# Cargo hoisting block, one sheave, swivel eye

**Who needs it**
- Ships' crews who lift cargo with a derrick. The block hangs from the derrick and turns the wire rope towards the load or the winch.
- The rope is rigged with its bare end free and then stays in place for months.

**Must fit**
- Wire rope, 25.4 mm.
- Sheave 14 in (356 mm) over the rim, as the ships' rigging plans call for.
- Shackle to RR-C-271, 25 t, with a 50.8 mm pin.
- A 16 mm steadying line, tied to the bottom of the block.

**Loads and duty**
- Line pull 89 kN, turned through any angle up to 180 degrees: 178 kN at the eye.
- Proof load 356 kN, once per block. Everything must turn freely afterwards.
- Breaking load at least 890 kN, five times the working load.
- Rope speed up to 60 m/min at full pull.
- The block must turn to face the rope while loaded.
- A slack rope must not leave the sheave or wedge beside it.

**Size and mass**
- At most 870 mm long, 440 mm across and 160 mm thick, to suit the stowage racks.
- At most 50 kg, so that two people can lift it.

**Environment and care**
- Open deck, salt spray, knocks against steel.
- Greased by the crew with an ordinary hand gun, without taking the block apart.

**Making it**
- 1,000 a year.
- The maker's trade is cast and forged rigging gear.
- Its lathes can't swing a 356 mm part, and it has no mill for rolling rims.

The designer's answer:

## What the rope does to the block

With both legs parallel, the sheave pulls 2 × 89 = 178 kN away from the eye. Each side of the block carries half: 89 kN working, 178 kN at proof and 445 kN at breaking load.

At 60 m/min the rope, bent at a radius of 166 mm, turns the sheave at 58 rpm under full load. That speed settles the bearings.

## Closed sides, rolling bearings

| Choice | Option | At the brief's limits | Result |
|---|---|---|---|
| Getting the rope in | Side that swings open | A hinge and latch would have to carry 89 kN | Loses: the rope's end is free anyway |
| | Closed sides with a rope slot | Bolts only, no moving joint | Chosen |
| Sides | Flat plates | To clear an 81 mm hub they stand 18 mm off each side of the rim, so a shroud must be welded in | Loses |
| | Domed cast shells | Shroud, boss and neck in one piece | Chosen |
| Sheave bearing | Greased bronze bush, 75 × 81 mm | 29.3 N/mm² × 0.226 m/s = 6.6; such bushes take about 3 | Loses |
| | Two tapered roller bearings | 178 kN each at proof, rated 228 kN static | Chosen |
| Swivel | Bronze washer, 45 × 85 mm | 0.15 × 178 kN × 32.5 mm = 870 Nm to turn it | Loses: the block would hang twisted |
| | Roller thrust bearing | About 30 Nm; 356 kN at proof, rated 450 kN | Chosen |

The load runs from groove to web, hub, bearings and pin, then through both shells to two head bolts. These hang in a crosshead, which sits on the thrust bearing. A collar nut under the bearing passes the load to the eye's shank. Bearing and collar nest inside the neck, which keeps the block short.

## Keeping the rope on the sheave

The groove has a 13.5 mm radius for the 12.7 mm radius of the rope, is 25 mm deep and is round over 140 degrees. Its surface is hardened against wear.

Each shell has a machined shroud, 2.5 mm from the rim's side and 3 mm outside its radius. A 25.4 mm rope can't enter either gap. Under the neck the shroud gives way to the room for the swivel; there the shank's end, about 9 mm above the rim, keeps the rope in its groove.

The rope slot is 30 mm wide along the cheeks. With parallel legs the rope's inner side runs 153 mm from the centreline, and the slot's lower end lies at 150 mm. The tail starts at 139 mm, so it stays clear too.

## Pin and sheave bearings

The pin has a 75 mm seat for the bearings and 56 mm journals in the shells. At 178 kN:

- Shear: 89,000 / 2,420 mm² = 37 N/mm².
- Bending at mid-length: 89,000 × 30 / 41,400 = 64 N/mm².
- Pressure in each shell: 89,000 / (56 × 10.5) = 151 N/mm².

The seat can't pass the 56 mm bores, so the pin is captive. A key holds it still and keeps its grease cross hole square to the load, on the neutral axis.

Two nuts clamp shells, sleeves, cones and spacer into one fixed stack. The spacer's length sets 0.1 mm of end play. The nuts are thin and sunk in recesses: on top of the 72 mm dome, nut and washer would make the block 174 mm thick. A stop screw beside a flat locks each nut.

## Head, swivel and eye

The head bolts are M22, class 10.9, with plain shank in all four shear planes: 4 × 380 mm² × 624 N/mm² = 948 kN. M20 would give 784 kN, below the breaking load asked for.

The shank is thinnest at its thread relief, 37.6 mm: 178,000 / 1,110 = 160 N/mm². The collar nut has six slots for a lock pin. One comes round every 0.5 mm of travel, so the eye's play can be set to 0.75 to 1.25 mm without drilling at assembly.

The eye's opening is 56 × 104 mm, which passes the shackle's pin.

## Pieces, materials and processes

| Piece | Count | Material | Process | What it asks of the shape |
|---|---|---|---|---|
| Shell | 2 | Cast steel, quenched and tempered | Sand cast, milled, galvanized | 2° draft, 8 mm walls, 3 mm stock on seats |
| Sheave disc | 1 | 42CrMo4 | Cast with its hub, milled, groove hardened, ground, zinc coated | Even web, stock on rim and seats |
| Crosshead | 1 | 42CrMo4 | Sand cast, milled, galvanized | Draft, coves at the ear roots |
| Swivel eye | 1 | 42CrMo4 | Drop forged, turned, hardened, galvanized | Parting in the loop's plane, wide blends |
| Collar nut | 1 | 42CrMo4 | Turned, slotted, zinc plated | Bearing face and thread cut in one chucking |
| Centre pin | 1 | Stainless 316 | Turned, drilled, ground | Reliefs and chamfers |
| Side sleeve | 2 | Stainless 420 | Turned, hardened, ground | Lead-in for the seal's lip |
| Cone spacer | 1 | C45 | Turned, drilled, ground | Stock on its length |
| Centre nut | 2 | C45 | Sawn from hexagon bar, turned, galvanized | Seat square to the thread |

At 2,000 shells a year one pattern pays, so both sides are alike. The sheave is too large for the lathes, so it is milled, and groove and bearing seats are ground in one holding.

## Salt water and grease

Lip seals in the hub run on the hardened sleeves with their lips facing outward: old grease leaves and water presses them shut. One grease nipple is sunk in the pin's end and one in the crosshead's front lug, both out of the way of knocks. A groove in the joint drains the shells into the tail hole.

## Bought parts

Two 33015 tapered roller bearings, a sealed thrust bearing of size 89309, two 100 × 120 × 7 seals, M22 and M16 bolts with nuts and washers, the key, the collar's spring pin, conical lock washers, stop screws and nipples.

## Order of assembly

1. Press the key into the pin.
2. Fit the rear bearing in the sheave, then pin, spacer, front bearing, sleeves and seals.
3. Pass the eye through the crosshead; add thrust bearing and collar nut, set the play and drive the lock pin.
4. Lower the sheave into the rear shell and fit that side's washer and nut.
5. Lay in the swivel and close with the front shell.
6. Fit the head and tail bolts, the front washer and nut, the stop screws and the nipples. Grease and proof test.

## Check against the brief

| Target | Verdict |
|---|---|
| 25.4 mm rope | Met: 13.5 mm groove radius, 30 mm slot |
| 356 mm sheave | Met |
| Any angle up to 180° | Met: rope clears the slot's end by 3 mm with parallel legs |
| 50.8 mm shackle pin | Met: 56 mm opening |
| 16 mm steadying line | Met: 21 mm hole |
| Slack rope held | Met: gaps of 2.5 and 3 mm, and about 9 mm under the shank |
| 870 × 440 × 160 mm | Met: 785 × 392 × 138 mm |
| 50 kg | **Missed: about 58 kg** |
| Working load 178 kN | **Missed: the eye must grow first (see Local yielding)**, then be tested |
| Proof load 356 kN | **Missed: the pin must be stronger first (see Local yielding)**, then be tested; bearings at 0.78 and 0.79 of their static ratings |
| Breaking load 890 kN | To be tested; head bolts worked at 948 kN |
| 60 m/min at full pull | To be tested for heat and life |
| Turns to face the rope under load | To be tested |
| Salt spray, knocks against steel | To be tested |
| Greasing without dismantling | Met: two nipples in reach |
| 1,000 a year, shop limits | Met: no large turning, no rolled rim |

Weak spots (the model still lacks the stronger eye and pin and the lighter shells, sheave and crosshead called for here):

- **Mass.** Bearings that stand the proof load bring a heavy pin and hub. I haven't thinned loaded walls to win back 8 kg, so lifting still needs a third person or a hoist. Before release, the shells, sheave and crosshead must lose those 8 kg and whatever a stronger eye adds, where a stress calculation shows metal to spare, and then pass the proof and breaking tests.
- **Local yielding.** I estimate 600 N/mm² in the eye's lower blend at working load, against a yield near 950. Proof load doubles that, so small spots there and at other notches will yield. The pin's journals take 2 × 151 = 302 N/mm² at proof load, and soft stainless 316 yields at about 200, so they will flatten. Before release the pin must change to a stronger stainless steel. The proof test must show that both joints still turn freely. Every lift also repeats the 600 N/mm² in salt air, and a crack there would drop the load. Before release, the eye's legs and lower blend, and its shank if need be, must grow until a fatigue calculation, with the shank's thread included, and a repeated-load test cover its service life.
- **Narrow slot.** The rope has 2.3 mm on each side. Until the block swings into line, the rope rubs on the slot's rounded lips.
- **Supply.** The seal's 7 mm width, the sealed thrust bearing's rating and the room for the bearing cages need confirming with the suppliers.

design.py (build123d, millimetres) builds the pieces and their assembly, and ends with product, the parts list, where each made piece names the folder of its shop programs. Its other words: bodies: what moves as one, the first standing still; joins: how the copies of a body hold; joints: a tree, each at 0 in the pose drawn; order: each copy with the way it comes from, and how far; show: about six seconds of the product at work; stands: false if it is held, hung or bolted down; mounted: what a wall, door or bench holds; carries: the load of its use; yearly: how many are made in a year; spec: the ratings, loads, sizes and flows of such a product.

FILE: design.py
"""Cargo hoisting block: one 14 in sheave for 1 in wire rope, 89 kN line pull, oblong swivel eye."""
from math import cos, radians, sin, sqrt, tan

from build123d import *


# Shell, sheave and crosshead are drawn about the pin: x across, y toward the eye, z out from the joint plane.
DRAFT, CAST_R, STOCK, LEAD = 2, 3, 3, 0.5
SHELL_R, DOME_R, DOME_Z, DOME_BLEND, EDGE_R = 196, 520, 72, 30, 6
HEAD_X, HEAD_Y, HEAD_R = 99, 332, 37
NECK_ANGLE, NECK_R, NECK_Z = 30, 150, 37.5
BEAD_D, BEAD_IN, BEAD_Y, BEAD_Z, BEAD_FALL = 12, 9, 276, 41, 1.8
RIB_R, RIB_END, RIB_BLEND, NOTCH_W = 56, 100, 4, 33
TAIL_ROOT, TAIL_MID, TAIL_POINT, TAIL_R, TAIL_Z = (139, -135), (93, -209), 264, 35, 12.5
TAIL_HOLE_D, TAIL_HOLE_Y = 21, -230
BOSS_R, RECESS_R, RECESS_Z, RECESS_CORNER = 69, 58, 54, 2
WINDOW_R, WINDOW_CORNER_OUT, WINDOW_CORNER_IN, SPOKE_UP_W, SPOKE_ACROSS_W = 142, 20, 12, 64, 51
PANEL_R, PANEL_MARGIN, PANEL_DEPTH, PANEL_CORNER = 75, 6, 3, 5
RING_PANEL_R, RING_PANEL_GAP, RING_PANEL_DEPTH = (157, 180), 54, 2
SLOT_Y, SLOT_STEP_Y, SLOT_Z, THROAT_Z, LEDGE_Y = (-126, 245), 132, 15, 18, 265
WALL, LIP_R, LIP_W, LIP_Z, SHROUD_Z = 8, 181, 12, 23, 26.5  # wall, and the lip that is milled to shroud the sheave's rim
PAD_R, PAD_Z = 73, 42  # face of the inner boss, which seats the side sleeve and clears the hub
KEYWAY_W, KEYWAY_Y, KEYWAY_Z = 8, 31, 50
HEAD_BOLTS, HEAD_HOLE_D, HEAD_SEAT_D, HEAD_SEAT_Z = [(-67, 299), (67, 299)], 23, 44, 36
TAIL_BOLTS, TAIL_BOLT_HOLE_D, TAIL_SEAT_D, TAIL_SEAT_Z = [(-55, -213), (55, -213)], 17.5, 31, 11
STOP_X, STOP_D, STOP_L = 43.5, 10, 10
DRAIN_W, DRAIN_Z = 8, 3

SHEAVE_R, ROPE_R, GROOVE_DEPTH, FLANK = 178, 13.5, 25, 20  # groove for 25.4 mm rope, round over 140 degrees
RIM_Z, RIM_R, RIM_KNEE, RIM_SLOPE, TIP_R, WEB_Z = 24, 144, (152, 15.5), 24, 2, 4
HUB_R, HUB_Z, HUB_FILLET = 69, 40.5, 5
BEARING_BORE, BEARING_D, CONE_L, CUP_L = 75, 115, 31, 25.5  # tapered roller bearing 33015, 228 kN static
HUB_BORE, HUB_LAND_D, LAND_Z, END_PLAY = 114.93, 105, 2.5, 0.1  # R7 seats, as cups that turn under a heavy load need
SLEEVE_D, SLEEVE_LEAD, SEAL_D, SEAL_L = 100, 0.6, 120, 7  # track and seat of a DIN 3760 lip seal
SPACER_D, SPACER_BORE, SPACER_GROOVE_D, SPACER_GROOVE_W, SPACER_HOLE_D = 83, 75.5, 78, 2.5, 2.5

PIN_D, PIN_SEAT_Z, PIN_LEAD = 74.97, 41.7, 1.5  # seat of the cones, captive between the shells
BORE, JOURNAL_D, PIN_SHOULDER = 56, 55.97, 53.5
KEY_D, KEY_L, KEY_PROUD, KEY_Z = 6, 16, 4, 46  # dowel that stops the pin from turning
PIN_END, PIN_THREAD, PIN_PITCH, PIN_RELIEF_D, PIN_RELIEF_L = 69, 45, 1.5, 42.6, 2.5
NUT_AF, NUT_H = 70, 11  # thin, as a bearing lock nut is: it clamps the cones and takes only their side thrust
CENTRE_WASHER = (46, 69, 4)  # bore, outside, thickness
GREASE_THREAD, GREASE_D, GREASE_TAP_L = 8, 7, 8  # for a DIN 71412 fitting, M8 x 1
GREASE_CROSS_D, GREASE_PAST = 8, 5  # cross hole to the bearings, wide enough to deburr the passage's end through it
PIN_WELL_D, PIN_WELL_L, LUG_WELL_D, LUG_WELL_L = 20, 15, 19, 12

EAR_Y, EAR_Z, LUG_W, LUG_Z = 268, 19, 28, 54
BARREL_R, BARREL_Y, EAR_ROOT, EAR_COVE, SHANK_BORE = 43, 266, 43, 10, 45
THRUST_D, THRUST_H, THRUST_WASHER = 85, 24, 8.25  # sealed roller thrust bearing of size 89309, 450 kN static

# The eye is drawn along z, from the underside of its shoulder.
EYE_PLAY, EYE_TURN = 1, -10
LOOP_R, LOOP_LOW, LOOP_HIGH, BAR_D, CROWN_D = 45, 74, 125, 34, 39  # 56 clear, for the 50.8 pin of a 1-3/4 in shackle to RR-C-271
SHOULDER_D, SHOULDER_H, CONE_D, CONE_FOOT, CONE_H, CONE_BLEND = 63, 11, 62, 4, 34, 12
SHANK_D, SHANK_END, SHANK_FILLET = 44.8, 146, 3
SHANK_THREAD, SHANK_PITCH, SHANK_RELIEF_D, SHANK_RELIEF_L, SHANK_RELIEF_R = 42, 3, 37.6, 6, 1.5
SKIN, CENTRE_HOLE_L = 1.6, 5  # forging stock, and the hole for the tailstock
COLLAR_D, COLLAR_H, FLANGE_D, FLANGE_H = 65, 52, 83, 10
COLLAR_SLOTS, COLLAR_SLOT_H = 6, 14
COLLAR_PIN_D, COLLAR_PIN_L, COLLAR_PIN_Z = 8, 65, 8

# Galvanized fasteners: bolt (thread, length, flats, head), spring washer (bore, outside, thickness, gap), nut (flats, height, thread)
HEAD_BOLT, HEAD_WASHER, HEAD_NUT = (22, 105, 36, 14), (22.5, 35.9, 4, 2), (36, 18, 22)
TAIL_BOLT, TAIL_WASHER, TAIL_NUT = (16, 45, 24, 10), (16.2, 27.4, 3.5, 1.5), (24, 14.8, 16)
BOLT_WASHER = (23, 39, 4)  # under each head bolt's head

PIN_Z = 262.2  # height of the pin over the tail's point
LUG_Y = HEAD_BOLTS[0][1]
KEY_HOLE_L = KEY_L - KEY_PROUD  # the key stands on the hole's floor
SPACER_Z = LAND_Z + END_PLAY / 2
CONE_Z = SPACER_Z + CONE_L
SEAL_Z = HUB_Z - SEAL_L
THRUST_Z = BARREL_Y - THRUST_H - HEAD_Y - EYE_PLAY
SHANK_L = -THRUST_Z - EYE_PLAY  # the plain shank centres the bearing's lower race
COLLAR_Z = THRUST_Z - COLLAR_H
UP = (Align.CENTER, Align.CENTER, Align.MIN)
DOWN = (Align.CENTER, Align.CENTER, Align.MAX)


def near(items, *points):
    """Of the vertices, the one nearest to each point."""
    return [min(items, key=lambda item: item.distance_to(p)) for p in points]


def section(points):
    """A face through the points (u, v), or (u, v, radius) where the corner is rounded."""
    with BuildSketch(mode=Mode.PRIVATE) as sketch:
        Polygon(*[p[:2] for p in points], align=None)
        for u, v, radius in (p for p in points if len(p) == 3):
            fillet(near(sketch.vertices(), (u, v)), radius)
    return sketch.face()


def turn(points, mode=Mode.ADD):
    """Revolves a section of points (radius, z) about z."""
    return revolve(Plane.XZ * section(points), Axis.Z, mode=mode)


def both_ends(points):
    """The points, and back along their mirror image below z = 0."""
    return points + [(p[0], -p[1], *p[2:]) for p in points[::-1]]


def rod(radius, start, end):
    """A cylinder on the swivel's axis."""
    return Solid.make_cylinder(radius, end - start, Plane((0, start, 0), x_dir=(0, 0, -1), z_dir=(0, 1, 0)))


def pocket(sketch, top, depth, taper=DRAFT, floor=None):
    """The sketch sunk from the height top, narrowing downward; it stops with a round corner on the solid floor."""
    with BuildPart(mode=Mode.PRIVATE) as body:
        extrude(sketch, depth, taper=taper)
        mirror(about=Plane.XY.offset(top / 2), mode=Mode.REPLACE)
        if floor:
            add(floor, mode=Mode.SUBTRACT)
            fillet(body.edges(Select.NEW), 2)
    return body.part


def dome(r, under=0):
    """Point (r, z) on the shell's dome, or so far under it."""
    return r, DOME_Z - DOME_R + sqrt((DOME_R - under) ** 2 - r**2)


def neck(inset=0):
    """Three corners of the neck's edge: where it leaves the cheek, the waist and the head."""
    a, r, x = radians(NECK_ANGLE), SHELL_R - inset, HEAD_X - inset
    return [(r * cos(a), r * sin(a)), (x, r * sin(a) + (r * cos(a) - x) / tan(a)), (x, HEAD_Y)]


def pear():
    """Outline of the shell: round cheek, waist and head."""
    right = neck()
    left = [(-x, y) for x, y in right]
    with BuildSketch(mode=Mode.PRIVATE) as outline:
        with BuildLine():
            Polyline(*right, *left[::-1])
            ThreePointArc(left[0], (0, -SHELL_R), right[0])
        make_face()
        fillet(near(outline.vertices(), right[1], left[1]), NECK_R)
        fillet(near(outline.vertices(), right[2], left[2]), HEAD_R)
    return outline.face()


def bead():
    """The bead along the neck's edge, which sinks into the cheek."""
    root, waist, (x, _) = neck(BEAD_IN)
    start = Plane((x, BEAD_Y, 0), x_dir=(0, 0, -1), z_dir=(0, 1, 0))
    with BuildPart(mode=Mode.PRIVATE) as body:
        with BuildLine() as path:
            FilletPolyline((x, BEAD_Y), waist, root, radius=NECK_R + BEAD_IN)
        with BuildSketch(start):
            Circle(BEAD_D / 2)
        sweep(path=path.line)
        with Locations(start):
            Sphere(BEAD_D / 2, arc_size1=0, align=UP)
    return Pos(0, 0, BEAD_Z - BEAD_D / 2) * body.part.rotate(Axis((0, BEAD_Y, 0), (1, 0, 0)), BEAD_FALL)


def tail():
    """The pointed tail, with a cove up to the cheek."""
    with BuildPart(mode=Mode.PRIVATE) as body:
        with BuildSketch(Plane.XY.offset(-STOCK)) as outline:
            with BuildLine():
                side = ThreePointArc((0, -TAIL_POINT), TAIL_MID, TAIL_ROOT)
                Line(TAIL_ROOT, (-TAIL_ROOT[0], TAIL_ROOT[1]))
                mirror(side, Plane.YZ)
            make_face()
            fillet(outline.vertices().sort_by(Axis.Y)[0], TAIL_R)
        extrude(amount=NECK_Z, taper=DRAFT)
        turn([(0, -10), (HEAD_Y, -10), (HEAD_Y, TAIL_Z), (SHELL_R + 1, TAIL_Z, 6), (SHELL_R - 9, TAIL_Z + 10), (0, TAIL_Z + 10)], Mode.INTERSECT)
        fillet(body.edges(Select.NEW).filter_by(lambda e: e.center().Y < TAIL_ROOT[1] - 2), CAST_R)
    return body.part


def throat():
    """The pocket inside the neck, between its lips"""
    top = SLOT_Y[1] - THROAT_Z
    with BuildPart(mode=Mode.PRIVATE) as body:
        with BuildSketch() as outline:
            offset(pear(), -LIP_W - 1)
            Rectangle(2 * SHELL_R, 2 * top, mode=Mode.INTERSECT)
            Circle(LIP_R + LIP_W, mode=Mode.SUBTRACT)
            fillet(outline.vertices().filter_by(lambda v: v.Y > top - 1 or Vector(v).length < LIP_R + LIP_W + 1), 6)
        extrude(amount=NECK_Z - WALL, taper=DRAFT)
        fillet(body.edges().group_by(Axis.Z)[-1], CAST_R)
    return body.part


def quadrants(inner, outer, gap_x, gap_y, inner_corner, outer_corner):
    """A ring less a cross, with round corners."""
    with BuildSketch(mode=Mode.PRIVATE) as ring:
        Circle(outer)
        Circle(inner, mode=Mode.SUBTRACT)
        Rectangle(gap_x, 3 * outer, mode=Mode.SUBTRACT)
        Rectangle(3 * outer, gap_y, mode=Mode.SUBTRACT)
        inside, outside = ring.vertices().group_by(lambda v: Vector(v).length)
        fillet(outside, outer_corner)
        fillet(near(ring.vertices(), *inside), inner_corner)
    return ring.sketch


def shell_casting():
    """The shell as cast, with stock on its joint faces and seats."""
    foot = dome(sqrt(DOME_R**2 - (DOME_R - DOME_Z + NECK_Z) ** 2))
    brim, floor = dome(RECESS_R + 2), (RECESS_R, RECESS_Z + STOCK)
    (low, high), step = SLOT_Y, SLOT_STEP_Y
    with BuildPart() as shell:
        # domed cheek with the nut's recess, flat neck and round rib, cut to the outline
        with BuildSketch(Plane.YZ.rotated((0, 0, 180))) as crown:
            with BuildLine():
                ThreePointArc(brim, dome(WINDOW_R), foot)
                Polyline(foot, (2 * HEAD_Y, NECK_Z), (2 * HEAD_Y, -DOME_Z), (0, -DOME_Z), (0, floor[1]), floor, brim)
            make_face()
            fillet(near(crown.vertices(), foot), DOME_BLEND)
            fillet(near(crown.vertices(), floor, brim), CAST_R)
        revolve(axis=Axis.Z)
        add(rod(RIB_R, RIB_END, 2 * HEAD_Y - 50))
        fillet(shell.edges(Select.NEW).filter_by(lambda e: e.center().Y < 2 * HEAD_Y - 51), RIB_BLEND)
        extrude(Pos(0, 0, -STOCK) * pear(), DOME_Z + STOCK, taper=DRAFT, mode=Mode.INTERSECT)
        fillet(shell.edges(Select.NEW), EDGE_R)
        add([bead(), bead().mirror(Plane.YZ)])

        # rope slot with round lips, closed by the tail
        slot = [(low - 1, -8), (low, SLOT_Z, 14), (step - 6, SLOT_Z, 20), (step + 6, THROAT_Z, 20), (high, THROAT_Z, 17), (high + 1, -8)]
        extrude(Plane.YZ * section(slot), SHELL_R + 1, both=True, mode=Mode.SUBTRACT)
        fillet(shell.edges(Select.NEW).filter_by(lambda e: e.center().Z > -1), EDGE_R - 1)
        add(tail())

        # four windows
        windows = quadrants(BOSS_R, WINDOW_R, SPOKE_UP_W, SPOKE_ACROSS_W, WINDOW_CORNER_IN, WINDOW_CORNER_OUT)
        add(pocket(windows, DOME_Z, DOME_Z - LIP_Z), mode=Mode.SUBTRACT)
        fillet(shell.edges(Select.NEW), 2)

        # room for the sheave, and the cast hole for the pin
        hole = BORE / 2 - STOCK - 1
        turn([(0, -STOCK), (0, DOME_Z), (hole + 1, DOME_Z), (hole - 1, PAD_Z - STOCK), (BOSS_R - 8, PAD_Z - STOCK, 20),
              (BOSS_R + 16, PAD_Z + 4, 40), (*dome(WINDOW_R - 2, WALL), 40), (*dome(LIP_R - 10, WALL), 10),
              (LIP_R - STOCK - 0.5, LIP_Z, CAST_R), (LIP_R - STOCK + 1, -STOCK)], Mode.SUBTRACT)

        # throat, hollow of the rib, and seat of the crosshead's ears
        add(throat(), mode=Mode.SUBTRACT)
        hollow = [(0, RIB_END), (-LIP_Z, RIB_END), (WALL - RIB_R, WINDOW_R + 10, 40), (WALL - RIB_R, 2 * HEAD_Y), (0, 2 * HEAD_Y)]
        revolve(section(hollow), Axis.Y, mode=Mode.SUBTRACT)
        seat = [(LEDGE_Y + STOCK - 1, -8), (LEDGE_Y + STOCK, EAR_Z - STOCK, CAST_R), (2 * HEAD_Y, EAR_Z - STOCK), (2 * HEAD_Y, -8)]
        extrude(Plane.YZ * section(seat), SHELL_R, both=True, mode=Mode.SUBTRACT)

        # notch for the crosshead's lug
        with BuildSketch(mode=Mode.PRIVATE) as notch:
            with Locations((0, HEAD_Y)):
                SlotCenterToCenter(2 * (HEAD_Y - LUG_Y), NOTCH_W + 1, rotation=90)
        add(pocket(notch.sketch, RIB_R + 1, RIB_R - EAR_Z), mode=Mode.SUBTRACT)

        # sunk panels on the ring and on the spokes, which stop at the rib
        rib = rod(RIB_R + 1, RIB_END, HEAD_Y)
        panels = quadrants(*RING_PANEL_R, RING_PANEL_GAP, RING_PANEL_GAP, PANEL_CORNER, PANEL_CORNER)
        under = Pos(0, 0, DOME_Z - DOME_R) * Solid.make_sphere(DOME_R - RING_PANEL_DEPTH, angle1=45)
        add(pocket(panels, RIB_R - 6, 16, 5) - under - rib, mode=Mode.SUBTRACT)
        with BuildSketch(mode=Mode.PRIVATE) as panels:
            Rectangle(SPOKE_UP_W - 2 * PANEL_MARGIN, 2 * WINDOW_R)
            Rectangle(2 * WINDOW_R, SPOKE_ACROSS_W - 2 * PANEL_MARGIN)
            Circle(PANEL_R, mode=Mode.SUBTRACT)
            fillet(panels.vertices(), PANEL_CORNER)
        under = turn([(0, 0), (WINDOW_R + 9, 0), dome(WINDOW_R + 9, -2), dome(PANEL_R, PANEL_DEPTH), (0, DOME_Z)], Mode.PRIVATE)
        add(pocket(panels.sketch, DOME_Z, 22, 3, Rot(0, 0, 45) * under) - rib, mode=Mode.SUBTRACT)
    return shell.part


def make_shell():
    with BuildPart() as shell:
        add(shell_casting())
        # joint faces and ear seat
        split(bisect_by=Plane.XY)
        with Locations((0, LEDGE_Y)):
            Box(3 * HEAD_X, HEAD_Y, EAR_Z, align=(Align.CENTER, Align.MIN, Align.MIN), mode=Mode.SUBTRACT)
        # shroud, inner boss, pin bore and nut seat, all true to one axis
        turn([(0, 0), (LIP_R, 0), (LIP_R, SHROUD_Z, RECESS_CORNER), (PAD_R, SHROUD_Z), (PAD_R, PAD_Z, RECESS_CORNER),
              (BORE / 2 + LEAD, PAD_Z), (BORE / 2, PAD_Z + LEAD), (BORE / 2, RECESS_Z), (RECESS_R, RECESS_Z, RECESS_CORNER), (RECESS_R, DOME_Z), (0, DOME_Z)], Mode.SUBTRACT)
        # keyway on the unloaded side of the bore
        with BuildSketch():
            SlotCenterPoint((0, BORE / 2 - 5), (0, KEYWAY_Y), KEYWAY_W)
        extrude(amount=KEYWAY_Z, mode=Mode.SUBTRACT)
        # spot-faced bolt holes, tail hole and the stop screw's thread
        for bolts, hole, seat, z in ((HEAD_BOLTS, HEAD_HOLE_D, HEAD_SEAT_D, HEAD_SEAT_Z), (TAIL_BOLTS, TAIL_BOLT_HOLE_D, TAIL_SEAT_D, TAIL_SEAT_Z)):
            with Locations(*[(x, y, z) for x, y in bolts]):
                Hole(hole / 2)
                Cylinder(seat / 2, RIB_R, align=UP, mode=Mode.SUBTRACT)
        with Locations((0, TAIL_HOLE_Y)):
            Hole(TAIL_HOLE_D / 2)
        with Locations((STOP_X, 0)):
            Hole(STOP_D / 2)
        # groove that drains the sheave's room into the tail hole
        with Locations((0, TAIL_HOLE_Y)):
            Box(DRAIN_W, -TAIL_HOLE_Y - SHEAVE_R, DRAIN_Z, align=(Align.CENTER, Align.MIN, Align.MIN), mode=Mode.SUBTRACT)
    return shell.part


def sheave_section(stock=0):
    """Hub, web and grooved rim; the stock lies on the hub's ends and on the rim's groove, tips and sides."""
    end, rim, side, rope = HUB_Z + stock, SHEAVE_R + stock, RIM_Z + stock, ROPE_R - stock
    apex = SHEAVE_R - GROOVE_DEPTH + ROPE_R - rope / sin(radians(FLANK))
    mouth = (SHELL_R - apex) * tan(radians(FLANK))
    hub = [(0, end), (HUB_R - stock * tan(radians(DRAFT)), end), (HUB_R + (HUB_Z - WEB_Z) * tan(radians(DRAFT)), WEB_Z, HUB_FILLET)]
    flange = [(RIM_R, WEB_Z, 6), (*RIM_KNEE, 14), (RIM_KNEE[0] + (side - RIM_KNEE[1]) / tan(radians(RIM_SLOPE)), side), (rim, side)]
    with BuildSketch(mode=Mode.PRIVATE) as half:
        add(section(both_ends(hub + flange)))
        add(section([(apex, 0, rope), (SHELL_R, -mouth), (SHELL_R, mouth)]), mode=Mode.SUBTRACT)
        fillet(half.vertices().group_by(Axis.X)[-1], TIP_R)
    return half.face()


def make_sheave_disc():
    with BuildPart() as disc:
        revolve(Plane.XZ * sheave_section(), Axis.Z)
        # seats of the seals and cups, and the land between them
        turn(both_ends([(0, HUB_Z), (SEAL_D / 2 + LEAD, HUB_Z), (SEAL_D / 2, HUB_Z - LEAD), (SEAL_D / 2, SEAL_Z), (HUB_BORE / 2 + LEAD, SEAL_Z), (HUB_BORE / 2, SEAL_Z - LEAD),
                        (HUB_BORE / 2, LAND_Z), (HUB_LAND_D / 2, LAND_Z)]), Mode.SUBTRACT)
    return disc.part


def make_cone_spacer():
    # longer than the hub's land by the end play; each is ground to suit its bearings, with their cups pressed in
    with BuildPart() as spacer:
        Cylinder(SPACER_D / 2, 2 * SPACER_Z)
        Hole(SPACER_BORE / 2)
        Cylinder(SPACER_GROOVE_D / 2, SPACER_GROOVE_W, mode=Mode.SUBTRACT)
        with Locations(Plane.XZ):
            Hole(SPACER_HOLE_D / 2)
    return spacer.part


def make_side_sleeve():
    # ground with the spacer, so that the stack just fills the shells; a lead-in at each end passes the seal's lip
    with BuildPart() as sleeve:
        Cylinder(SLEEVE_D / 2, PAD_Z - CONE_Z, align=UP)
        chamfer(sleeve.edges().filter_by(GeomType.CIRCLE), SLEEVE_LEAD)
        Hole(BEARING_BORE / 2)
    return sleeve.part


def make_centre_pin():
    seat, journal, relief, thread, well = PIN_D / 2, JOURNAL_D / 2, PIN_RELIEF_D / 2, PIN_THREAD / 2, PIN_END - PIN_WELL_L
    with BuildPart() as pin:
        turn(both_ends([(0, PIN_END), (thread - 1.2, PIN_END), (thread, PIN_END - 1.2), (thread, PIN_SHOULDER + PIN_RELIEF_L), (relief, PIN_SHOULDER + PIN_RELIEF_L),
                        (relief, PIN_SHOULDER), (journal - LEAD, PIN_SHOULDER), (journal, PIN_SHOULDER - LEAD), (journal, PIN_SEAT_Z, 0.8),
                        (seat - PIN_LEAD, PIN_SEAT_Z), (seat, PIN_SEAT_Z - PIN_LEAD)]))
        # well and thread of the grease fitting; passage to the bearings
        turn([(0, PIN_END), (PIN_WELL_D / 2, PIN_END), (PIN_WELL_D / 2, well), (GREASE_THREAD / 2, well), (GREASE_THREAD / 2, well - GREASE_TAP_L),
              (GREASE_D / 2, well - GREASE_TAP_L), (GREASE_D / 2, 0), (0, 0)], Mode.SUBTRACT)
        # the key keeps the cross hole level, on the neutral axis
        with Locations(Plane.YZ.offset(seat)):
            Hole(GREASE_CROSS_D / 2, seat + GREASE_PAST)
        with Locations(Plane((0, journal, -KEY_Z), z_dir=(0, 1, 0))):
            Hole(KEY_D / 2, KEY_HOLE_L)
    return pin.part

def hexagon(flats, height, bore=0, chamfers=(True, True)):
    """A hexagon on z = 0, its corners chamfered at 30 degrees below and above."""
    low, high = ((flats / 10 + 0.5) * tan(radians(30)) * on for on in chamfers)
    with BuildPart(mode=Mode.PRIVATE) as body:
        with BuildSketch():
            RegularPolygon(flats / 2, 6, major_radius=False)
        extrude(amount=height)
        turn([(bore / 2, 0), (flats / 2 - 0.5, 0), (flats * 0.6, low), (flats * 0.6, height - high), (flats / 2 - 0.5, height), (bore / 2, height)], Mode.INTERSECT)
    return body.part

def make_centre_nut():
    with BuildPart() as nut:
        add(hexagon(NUT_AF, NUT_H, PIN_THREAD, (False, True)))
        chamfer(nut.edges().filter_by(GeomType.CIRCLE).group_by(SortBy.RADIUS)[0], 0.5)
    return nut.part


def crosshead_casting():
    """The crosshead as cast, with stock on its ears and on the ends of its barrel."""
    with BuildPart() as head:
        with BuildSketch():
            add(section([(1 - HEAD_X, EAR_Y, CAST_R), (HEAD_X - 1, EAR_Y, CAST_R), (HEAD_X - 1, HEAD_Y - 1, HEAD_R - 1), (1 - HEAD_X, HEAD_Y - 1, HEAD_R - 1)]))
        extrude(amount=EAR_Z + 2, taper=DRAFT)
        with BuildSketch(Plane.XY.offset(BARREL_R - 5)):
            add(section([(-LUG_W / 2, LUG_Y - LUG_W / 2, LUG_W / 2 - 0.5), (LUG_W / 2, LUG_Y - LUG_W / 2, LUG_W / 2 - 0.5), (LUG_W / 2, HEAD_Y - 1, 3), (-LUG_W / 2, HEAD_Y - 1, 3)]))
        extrude(amount=LUG_Z - BARREL_R + 5, taper=DRAFT)
        fillet(head.edges().group_by(Axis.Z)[-1], 1)
        mirror(about=Plane.XY)
        add(rod(BARREL_R, BARREL_Y - 10, HEAD_Y + 10))
        fillet(head.edges(Select.NEW), 2)
        extrude(Plane.YZ * section([(BARREL_Y - 4, 0), (BARREL_Y - 2, -DOME_Z), (HEAD_Y + 2, -DOME_Z), (HEAD_Y + 4, 0), (HEAD_Y + 2, DOME_Z), (BARREL_Y - 2, DOME_Z)]),
                SHELL_R, both=True, mode=Mode.INTERSECT)
    return head.part


def make_crosshead():
    with BuildPart() as head:
        add(crosshead_casting())
        # ear faces, each with a cove up to the barrel, and bolt holes
        with BuildSketch(Plane.XZ.offset(-LUG_Y)):
            with GridLocations(2 * (EAR_ROOT - EAR_COVE) + HEAD_X, 2 * EAR_Z + LUG_Z, 2, 2):
                RectangleRounded(HEAD_X, LUG_Z, EAR_COVE)
        extrude(amount=HEAD_X, both=True, mode=Mode.SUBTRACT)
        with Locations(*HEAD_BOLTS):
            Hole(HEAD_HOLE_D / 2)
        # ends of the barrel, the lower one for the thrust bearing, and bore for the shank
        add(rod(SHELL_R, BARREL_Y, HEAD_Y), mode=Mode.INTERSECT)
        # the countersink clears the fillet under the eye's shoulder
        with Locations(Plane((0, HEAD_Y, 0), x_dir=(0, 0, -1), z_dir=(0, 1, 0))):
            CounterSinkHole(SHANK_BORE / 2, SHANK_BORE / 2 + SHANK_FILLET, counter_sink_angle=90)
        # well, thread and passage of the grease fitting
        with Locations((0, LUG_Y, LUG_Z)):
            for d, depth in ((LUG_WELL_D, LUG_WELL_L), (GREASE_THREAD, LUG_WELL_L + GREASE_TAP_L), (GREASE_D, LUG_Z)):
                Cylinder(d / 2, depth, align=DOWN, mode=Mode.SUBTRACT)
    return head.part


def eye_forging():
    """The eye as forged: an oblong loop, thicker at the crown where the shackle bears, on a cone, a shoulder and a plain shank."""
    shank, end = SHANK_D / 2 + SKIN, -SHANK_END - SKIN
    bow = Plane.XZ * Edge.make_circle(LOOP_R, Plane((0, LOOP_HIGH, 0)), 0, 180)
    with BuildPart() as eye:
        for k in range(9):
            with BuildSketch(Plane(bow @ (k / 8), x_dir=(0, 1, 0), z_dir=bow % (k / 8))):
                Circle((BAR_D + (CROWN_D - BAR_D) * sin(radians(22.5 * k)) ** 2) / 2)
        sweep(path=bow, multisection=True)
        with Locations((LOOP_R, 0, LOOP_LOW), (-LOOP_R, 0, LOOP_LOW)):
            Cylinder(BAR_D / 2, LOOP_HIGH - LOOP_LOW, rotation=(0, 0, 90), align=UP)
        revolve(eye.faces().group_by(Axis.Z)[0].sort_by(Axis.X)[-1], Axis((0, 0, LOOP_LOW), (0, 1, 0)), 180)
        # the cone runs on into the shoulder, so that its blend can be wide where the legs bend
        turn([(0, CONE_FOOT), (CONE_D / 2, CONE_FOOT), (BAR_D / 2 - 1, CONE_H), (0, CONE_H)])
        fillet(eye.edges(Select.NEW), CONE_BLEND)
        turn([(0, end - 5), (shank - 1, end - 5), (shank - 1, -SHANK_L - 12), (shank, -SHANK_L), (shank, -SKIN - 6, 4), (SHOULDER_D / 2, -SKIN, 2),
              (SHOULDER_D / 2, SHOULDER_H - 1, 3), (SHOULDER_D / 2 - 9, SHOULDER_H + 3), (0, SHOULDER_H + 3)])
        fillet(eye.edges(Select.NEW), 2)
        # the shank's end is drafted from the parting
        extrude(Plane.YZ * section([(0, end - 2.3), (shank, end), (shank, end - 9), (-shank, end - 9), (-shank, end)]), shank, both=True, mode=Mode.SUBTRACT)
    return eye.part


def make_swivel_eye():
    shank, thread, relief = SHANK_D / 2, SHANK_THREAD / 2, SHANK_RELIEF_D / 2
    end, ramp = -SHANK_END, -SHANK_L - SHANK_RELIEF_L
    with BuildPart() as eye:
        add(eye_forging())
        # turned shank with centre hole, thread, relief and pin hole
        turn([(0, end + CENTRE_HOLE_L), (CENTRE_HOLE_L * tan(radians(30)), end), (thread - 2.5, end), (thread, end + 2.5), (thread, ramp - thread + relief),
              (relief, ramp, SHANK_RELIEF_R), (relief, -SHANK_L, SHANK_RELIEF_R), (shank, -SHANK_L), (shank, 0, SHANK_FILLET),
              (SHOULDER_D, 0), (SHOULDER_D, end - 10), (0, end - 10)], Mode.SUBTRACT)
        with Locations(Plane.YZ.shift_origin((0, 0, COLLAR_Z + COLLAR_PIN_Z))):
            Hole(COLLAR_PIN_D / 2)
    return eye.part


def make_collar_nut():
    # A slot meets the shank's pin hole at every 0.5 of travel, so the eye's play is set to 0.75 to 1.25
    body, flange, thread, neck = COLLAR_D / 2, FLANGE_D / 2, SHANK_THREAD / 2, COLLAR_H - FLANGE_H
    with BuildPart() as collar:
        turn([(thread + 1, 0), (body - 1, 0), (body, 1), (body, neck - flange + body), (flange, neck), (flange, COLLAR_H - 0.5), (flange - 0.5, COLLAR_H),
              (thread + 1, COLLAR_H), (thread, COLLAR_H - 1), (thread, 1)])
        with PolarLocations(0, COLLAR_SLOTS // 2, angular_range=180):
            Box(FLANGE_D, COLLAR_PIN_D, COLLAR_SLOT_H, align=UP, mode=Mode.SUBTRACT)
    return collar.part


# Bought parts


def ring(points):
    with BuildPart() as body:
        turn(points)
    return body.part


def make_bearing_cup():
    return ring([(50, 0), (BEARING_D / 2, 0, 1.5), (BEARING_D / 2, CUP_L), (55, CUP_L)])


def make_bearing_cone():
    """The cone with its rollers and cage."""
    return ring([(BEARING_BORE / 2, 0), (43, 0), (50.15, 1), (54.95, CUP_L), (48, CONE_L - 2), (48, CONE_L), (BEARING_BORE / 2, CONE_L)])


def make_seal():
    """Its back is to the bearing: old grease lifts the lip and leaves, and water presses it shut."""
    lip, case = SLEEVE_D / 2 - 0.3, SEAL_D / 2 + 0.02
    return ring([(case, 0), (case, SEAL_L), (case - 2, SEAL_L), (case - 2, 2), (lip + 4, 2), (lip + 3, SEAL_L - 2), (lip, SEAL_L - 3), (lip, SEAL_L - 4), (lip + 2, 0)])


def make_thrust_race():
    """The race on the collar nut, with the rollers."""
    outside, top = THRUST_D / 2 - 1.5, THRUST_H - THRUST_WASHER
    return ring([(SHANK_BORE / 2, 0), (outside, 0), (outside, top), (SHANK_BORE / 2, top)])


def make_thrust_cover():
    """The race under the crosshead, with the case that seals the bearing and holds it together."""
    bore, case, under = SHANK_BORE / 2 + 1, THRUST_D / 2, THRUST_H - THRUST_WASHER
    return ring([(bore, under), (case - 1.2, under), (case - 1.2, 2), (case, 2), (case, THRUST_H), (bore, THRUST_H)])


def make_dowel():
    with BuildPart() as dowel:
        Cylinder(KEY_D / 2, KEY_L, align=UP)
        chamfer(dowel.edges().filter_by(GeomType.CIRCLE), 0.6)
    return dowel.part


def make_washer(bore, outside, thickness, gap=0):
    with BuildPart() as washer:
        Cylinder(outside / 2, thickness, align=UP)
        Hole(bore / 2)
        if gap:
            Box(outside, gap, thickness, align=(Align.MIN, Align.CENTER, Align.MIN), mode=Mode.SUBTRACT)
    return washer.part


def make_bolt(d, length, flats, head):
    with BuildPart() as bolt:
        Cylinder(d / 2, length, align=DOWN)
        chamfer(bolt.edges().sort_by(Axis.Z)[0], 0.6)
        add(hexagon(flats, head))
    return bolt.part


def make_stop_screw():
    with BuildPart() as screw:
        turn([(0, -STOP_L), (4.4, -STOP_L), (STOP_D / 2, 0.6 - STOP_L), (STOP_D / 2, 0), (8, 0), (8, 9), (7.2, 10), (0, 10)])
        with BuildSketch(Plane.XY.offset(10)):
            RegularPolygon(4, 6, major_radius=False)
        extrude(amount=-5.5, mode=Mode.SUBTRACT)
    return screw.part


def make_grease_fitting():
    with BuildPart() as fitting:
        add(hexagon(9, 3, 2))
        turn([(1, -5.5), (GREASE_THREAD / 2, -5.5), (GREASE_THREAD / 2, 0), (2.8, 0), (2.8, 4), (2.2, 5.5), (3.5, 7.5, 2), (2.2, 10), (1, 10)])
    return fitting.part


if __name__ == "__main__":
    shell, sleeve, centre_nut, cup, cone, seal = make_shell(), make_side_sleeve(), make_centre_nut(), make_bearing_cup(), make_bearing_cone(), make_seal()
    front = Pos(0, 0, PIN_Z) * Rot(90, 0, 0)
    rear = front * Rot(0, 180, 0)
    swivel = Pos(0, 0, PIN_Z + HEAD_Y + EYE_PLAY) * Rot(0, 0, EYE_TURN)
    head_bolt, head_washer, head_nut = make_bolt(*HEAD_BOLT), make_washer(*HEAD_WASHER), hexagon(*HEAD_NUT)
    tail_bolt, tail_washer, tail_nut = make_bolt(*TAIL_BOLT), make_washer(*TAIL_WASHER), hexagon(*TAIL_NUT)
    centre_washer, stop_screw, fitting = make_washer(*CENTRE_WASHER), make_stop_screw(), make_grease_fitting()

    def sides(z, piece, x=0):
        return [side * Pos(x, 0, z) * piece for side in (front, rear)]

    def bolted(side, places, z, piece):
        return [side * Pos(x if side is front else -x, y, z) * Rot(0, 0, -90) * piece for x, y in places]

    assembly = Compound(children=[
        *sides(0, shell),  # Shell
        front * make_sheave_disc(),  # Sheave disc-1
        *sides(LAND_Z, cup),  # Bearing cup
        *sides(SPACER_Z, cone),  # Bearing cone
        front * make_cone_spacer(),  # Cone spacer-1
        *sides(SEAL_Z, seal),  # Seal
        *sides(CONE_Z, sleeve),  # Side sleeve
        front * make_centre_pin(),  # Centre pin-1
        front * Pos(0, BORE / 2 + KEY_PROUD, -KEY_Z) * Rot(90, 0, 0) * make_dowel(),  # Pin key-1
        *sides(RECESS_Z, centre_washer),  # Centre washer
        *sides(RECESS_Z + CENTRE_WASHER[2], Rot(0, 0, 30) * centre_nut),  # Centre nut
        *sides(RECESS_Z, stop_screw, STOP_X),  # Stop screw
        front * make_crosshead(),  # Crosshead-1
        swivel * make_swivel_eye(),  # Swivel eye-1
        swivel * Pos(0, 0, THRUST_Z) * make_thrust_cover(),  # Thrust bearing cover-1
        swivel * Pos(0, 0, THRUST_Z) * make_thrust_race(),  # Thrust bearing race-1
        swivel * Pos(0, 0, COLLAR_Z) * make_collar_nut(),  # Collar nut-1
        swivel * Pos(-COLLAR_PIN_L / 2, 0, COLLAR_Z + COLLAR_PIN_Z) * Rot(0, 90, 0) * make_washer(5, COLLAR_PIN_D, COLLAR_PIN_L, 1),  # Collar pin-1
        *bolted(rear, HEAD_BOLTS, HEAD_SEAT_Z, make_washer(*BOLT_WASHER)),  # Head bolt washer
        *bolted(rear, HEAD_BOLTS, HEAD_SEAT_Z + BOLT_WASHER[2], head_bolt),  # Head bolt
        *bolted(front, HEAD_BOLTS, HEAD_SEAT_Z, head_washer),  # Head lock washer
        *bolted(front, HEAD_BOLTS, HEAD_SEAT_Z + HEAD_WASHER[2], head_nut),  # Head nut
        *bolted(rear, TAIL_BOLTS, TAIL_SEAT_Z, tail_bolt),  # Tail bolt
        *bolted(front, TAIL_BOLTS, TAIL_SEAT_Z, tail_washer),  # Tail lock washer
        *bolted(front, TAIL_BOLTS, TAIL_SEAT_Z + TAIL_WASHER[2], tail_nut),  # Tail nut
        front * Pos(0, 0, PIN_END - PIN_WELL_L) * fitting,  # Grease fitting-1
        front * Pos(0, LUG_Y, LUG_Z - LUG_WELL_L) * fitting,  # Grease fitting-2
    ])


def two(*names):
    return [f"{name}-{k}" for name in names for k in (1, 2)]


def put(copies, way, travel):
    return {"put": copies, "from": way, "travel": travel}


def thread(male, d, pitch, start, end):
    return {"male": male, "d": d, "pitch": pitch, "from": [0, 0, start], "to": [0, 0, end]}


FRONT, REAR, ABOVE, BELOW = [0, -1, 0], [0, 1, 0], [0, 0, 1], [0, 0, -1]
ZINC, LINE_PULL = "zinc steel", 89000
product = {
    "name": "Cargo hoisting block, 14 in, with oblong swivel eye",
    "yearly": 1000,
    "pieces": {
        "Shell": {"folder": "shell", "material": "cast steel", "finish": ZINC},  # G24Mn6, quenched and tempered to a yield of 500 N/mm2
        "Sheave disc": {"folder": "sheave_disc", "material": "alloy steel 42CrMo4", "finish": ZINC},  # G42CrMo4, quenched and tempered at the foundry
        "Cone spacer": {"folder": "cone_spacer", "material": "steel C45", "finish": "steel"},
        "Side sleeve": {"folder": "side_sleeve", "material": "stainless steel 420", "finish": "stainless steel"},
        "Centre pin": {"folder": "centre_pin", "material": "stainless steel 316", "finish": "stainless steel",
                       "threads": [thread(True, PIN_THREAD, PIN_PITCH, k * PIN_END, k * (PIN_SHOULDER + PIN_RELIEF_L)) for k in (1, -1)]},
        "Centre nut": {"folder": "centre_nut", "material": "steel C45", "finish": ZINC, "threads": [thread(False, PIN_THREAD, PIN_PITCH, 0, NUT_H)]},
        "Crosshead": {"folder": "crosshead", "material": "alloy steel 42CrMo4", "finish": ZINC},  # G42CrMo4, quenched and tempered at the foundry
        "Swivel eye": {"folder": "swivel_eye", "material": "alloy steel 42CrMo4", "finish": ZINC,
                       "threads": [thread(True, SHANK_THREAD, SHANK_PITCH, -SHANK_END, -SHANK_L - SHANK_RELIEF_L)]},
        "Collar nut": {"folder": "collar_nut", "material": "alloy steel 42CrMo4", "finish": ZINC, "threads": [thread(False, SHANK_THREAD, SHANK_PITCH, 0, COLLAR_H)]},
        "Bearing cup": {"bought": "tapered roller bearing 33015, 75 x 115 x 31", "material": "bearing steel 100Cr6", "finish": "steel"},
        "Bearing cone": {"bought": "tapered roller bearing 33015, 75 x 115 x 31", "material": "bearing steel 100Cr6", "finish": "steel", "grams": 810},
        "Seal": {"bought": "rotary lip seal DIN 3760 A 100 x 120 x 7, chloroprene on a steel case", "material": "rubber CR", "finish": "black rubber", "grams": 55},
        "Thrust bearing cover": {"bought": "sealed roller thrust bearing, size 89309, 45 x 85 x 24", "material": "bearing steel 100Cr6", "finish": "steel"},
        "Thrust bearing race": {"bought": "sealed roller thrust bearing, size 89309, 45 x 85 x 24", "material": "bearing steel 100Cr6", "finish": "steel"},
        "Collar pin": {"bought": "slotted spring pin ISO 8752 8 x 65", "material": "spring steel", "finish": ZINC},
        "Pin key": {"bought": "ISO2338 6x16", "material": "stainless steel 316", "finish": "stainless steel"},
        # Drawn pressed flat, at 25 kN. With a nut eased back to the next flat for its stop screw, the pair still clamps the cones with 22 kN
        "Centre washer": {"bought": "conical spring lock washer 46 x 69 x 4, 5.1 high when free, zinc flake coated", "material": "spring steel", "finish": ZINC},
        "Stop screw": {"bought": "ISO4762 M10x10", "finish": ZINC},  # bought with a locking patch on its thread
        # Plain for 71, so that its thread lies beyond both shear planes
        "Head bolt": {"bought": "structural hexagon bolt EN 14399-4 HV M22x105, class 10.9, galvanized", "material": "alloy steel 42CrMo4", "finish": ZINC, "threads": [thread(True, 22, 2.5, -71, -105)]},
        "Head bolt washer": {"bought": "chamfered washer EN 14399-6 for M22, galvanized", "material": "steel C45", "finish": ZINC},  # its chamfer clears the head's fillet, and is not drawn
        "Head lock washer": {"bought": "spring lock washer DIN 127 B 22, galvanized", "material": "spring steel", "finish": ZINC},
        "Head nut": {"bought": "structural hexagon nut EN 14399-4 HV M22, class 10, galvanized", "material": "steel C45", "finish": ZINC, "threads": [thread(False, 22, 2.5, 0, HEAD_NUT[1])]},
        "Tail bolt": {"bought": "ISO4017 M16x45", "finish": ZINC},
        "Tail lock washer": {"bought": "spring lock washer DIN 127 B 16, galvanized", "material": "spring steel", "finish": ZINC},
        "Tail nut": {"bought": "ISO4032 M16", "finish": ZINC},
        "Grease fitting": {"bought": "grease nipple DIN 71412 A M8x1", "material": "stainless steel 304", "finish": "stainless steel", "threads": [thread(True, GREASE_THREAD, 1, 0, -5.5)]},
    },
    "bodies": {
        "eye": ["Swivel eye-1", "Collar nut-1", "Collar pin-1", "Thrust bearing race-1"],
        # Rollers and cages run at their own speed; each set is drawn as one with a race
        "block": ["Crosshead-1", "Thrust bearing cover-1", "Centre pin-1", "Pin key-1", "Cone spacer-1",
                  *two("Shell", "Bearing cone", "Side sleeve", "Centre washer", "Centre nut", "Stop screw", "Grease fitting",
                       "Head bolt", "Head bolt washer", "Head lock washer", "Head nut", "Tail bolt", "Tail lock washer", "Tail nut")],
        "sheave": ["Sheave disc-1", *two("Bearing cup", "Seal")],
    },
    "joins": [
        *[[copy, "Sheave disc-1", "press"] for copy in two("Bearing cup", "Seal")],
        ["Pin key-1", "Centre pin-1", "press"],
        ["Collar pin-1", "Swivel eye-1", "press"],  # 8.5 across when free, and drawn as fitted
    ],
    "joints": [
        {"name": "swivel", "type": "hinge", "on": "eye", "moves": "block", "at": [0, 0, PIN_Z + LUG_Y], "axis": [0, 0, 1]},
        {"name": "sheave", "type": "hinge", "on": "block", "moves": "sheave", "at": [0, 0, PIN_Z], "axis": [0, 1, 0]},
    ],
    "order": [
        {"group": "pin", "steps": [{"put": ["Centre pin-1"]}, put(["Pin key-1"], ABOVE, 20)]},
        {"group": "sheave", "steps": [
            {"put": ["Sheave disc-1"]}, put(["Bearing cup-2", "Bearing cone-2"], REAR, 50), put(["@pin"], FRONT, 120),
            put(["Cone spacer-1"], FRONT, 80), put(["Bearing cup-1", "Bearing cone-1"], FRONT, 70),
            put(["Side sleeve-1"], FRONT, 40), put(["Seal-1"], FRONT, 40), put(["Side sleeve-2"], REAR, 40), put(["Seal-2"], REAR, 40)]},
        {"group": "swivel", "steps": [
            {"put": ["Crosshead-1"]}, put(["Swivel eye-1"], ABOVE, 150), put(["Thrust bearing cover-1", "Thrust bearing race-1"], BELOW, 90),
            put(["Collar nut-1"], BELOW, 60), put(["Collar pin-1"], [cos(radians(EYE_TURN)), sin(radians(EYE_TURN)), 0], 120)]},
        {"put": ["Shell-2"]}, put(["@sheave"], FRONT, 130), put(["Centre washer-2"], REAR, 30), put(["Centre nut-2"], REAR, 30),
        put(["@swivel"], FRONT, 90), put(["Shell-1"], FRONT, 90),
        put(two("Head bolt washer"), REAR, 30), put(two("Head bolt", "Tail bolt"), REAR, 130),
        put(two("Head lock washer", "Tail lock washer"), FRONT, 50), put(two("Head nut", "Tail nut"), FRONT, 50),
        put(["Centre washer-1"], FRONT, 30), put(["Centre nut-1"], FRONT, 30), put(["Stop screw-1"], FRONT, 40), put(["Stop screw-2"], REAR, 40),
        put(two("Grease fitting"), FRONT, 30),
    ],
    "show": [{"move": {"sheave": 720}, "seconds": 2, "steady": True}, {"move": {"swivel": 360, "sheave": 1440}, "seconds": 4, "steady": True}],
    "carries": [{"on": ["Sheave disc-1"], "newtons": 2 * LINE_PULL}],
    "stands": False,
    "mounted": ["Swivel eye-1"],  # it hangs free in a shackle
    "spec": {"size": [2 * SHELL_R, None, 785], "grams": 45000,
             "loads": [{"on": "Sheave disc-1", "newtons": 2 * LINE_PULL, "way": BELOW, "at": [0, 0, PIN_Z + SHEAVE_R - GROOVE_DEPTH]}]},
}
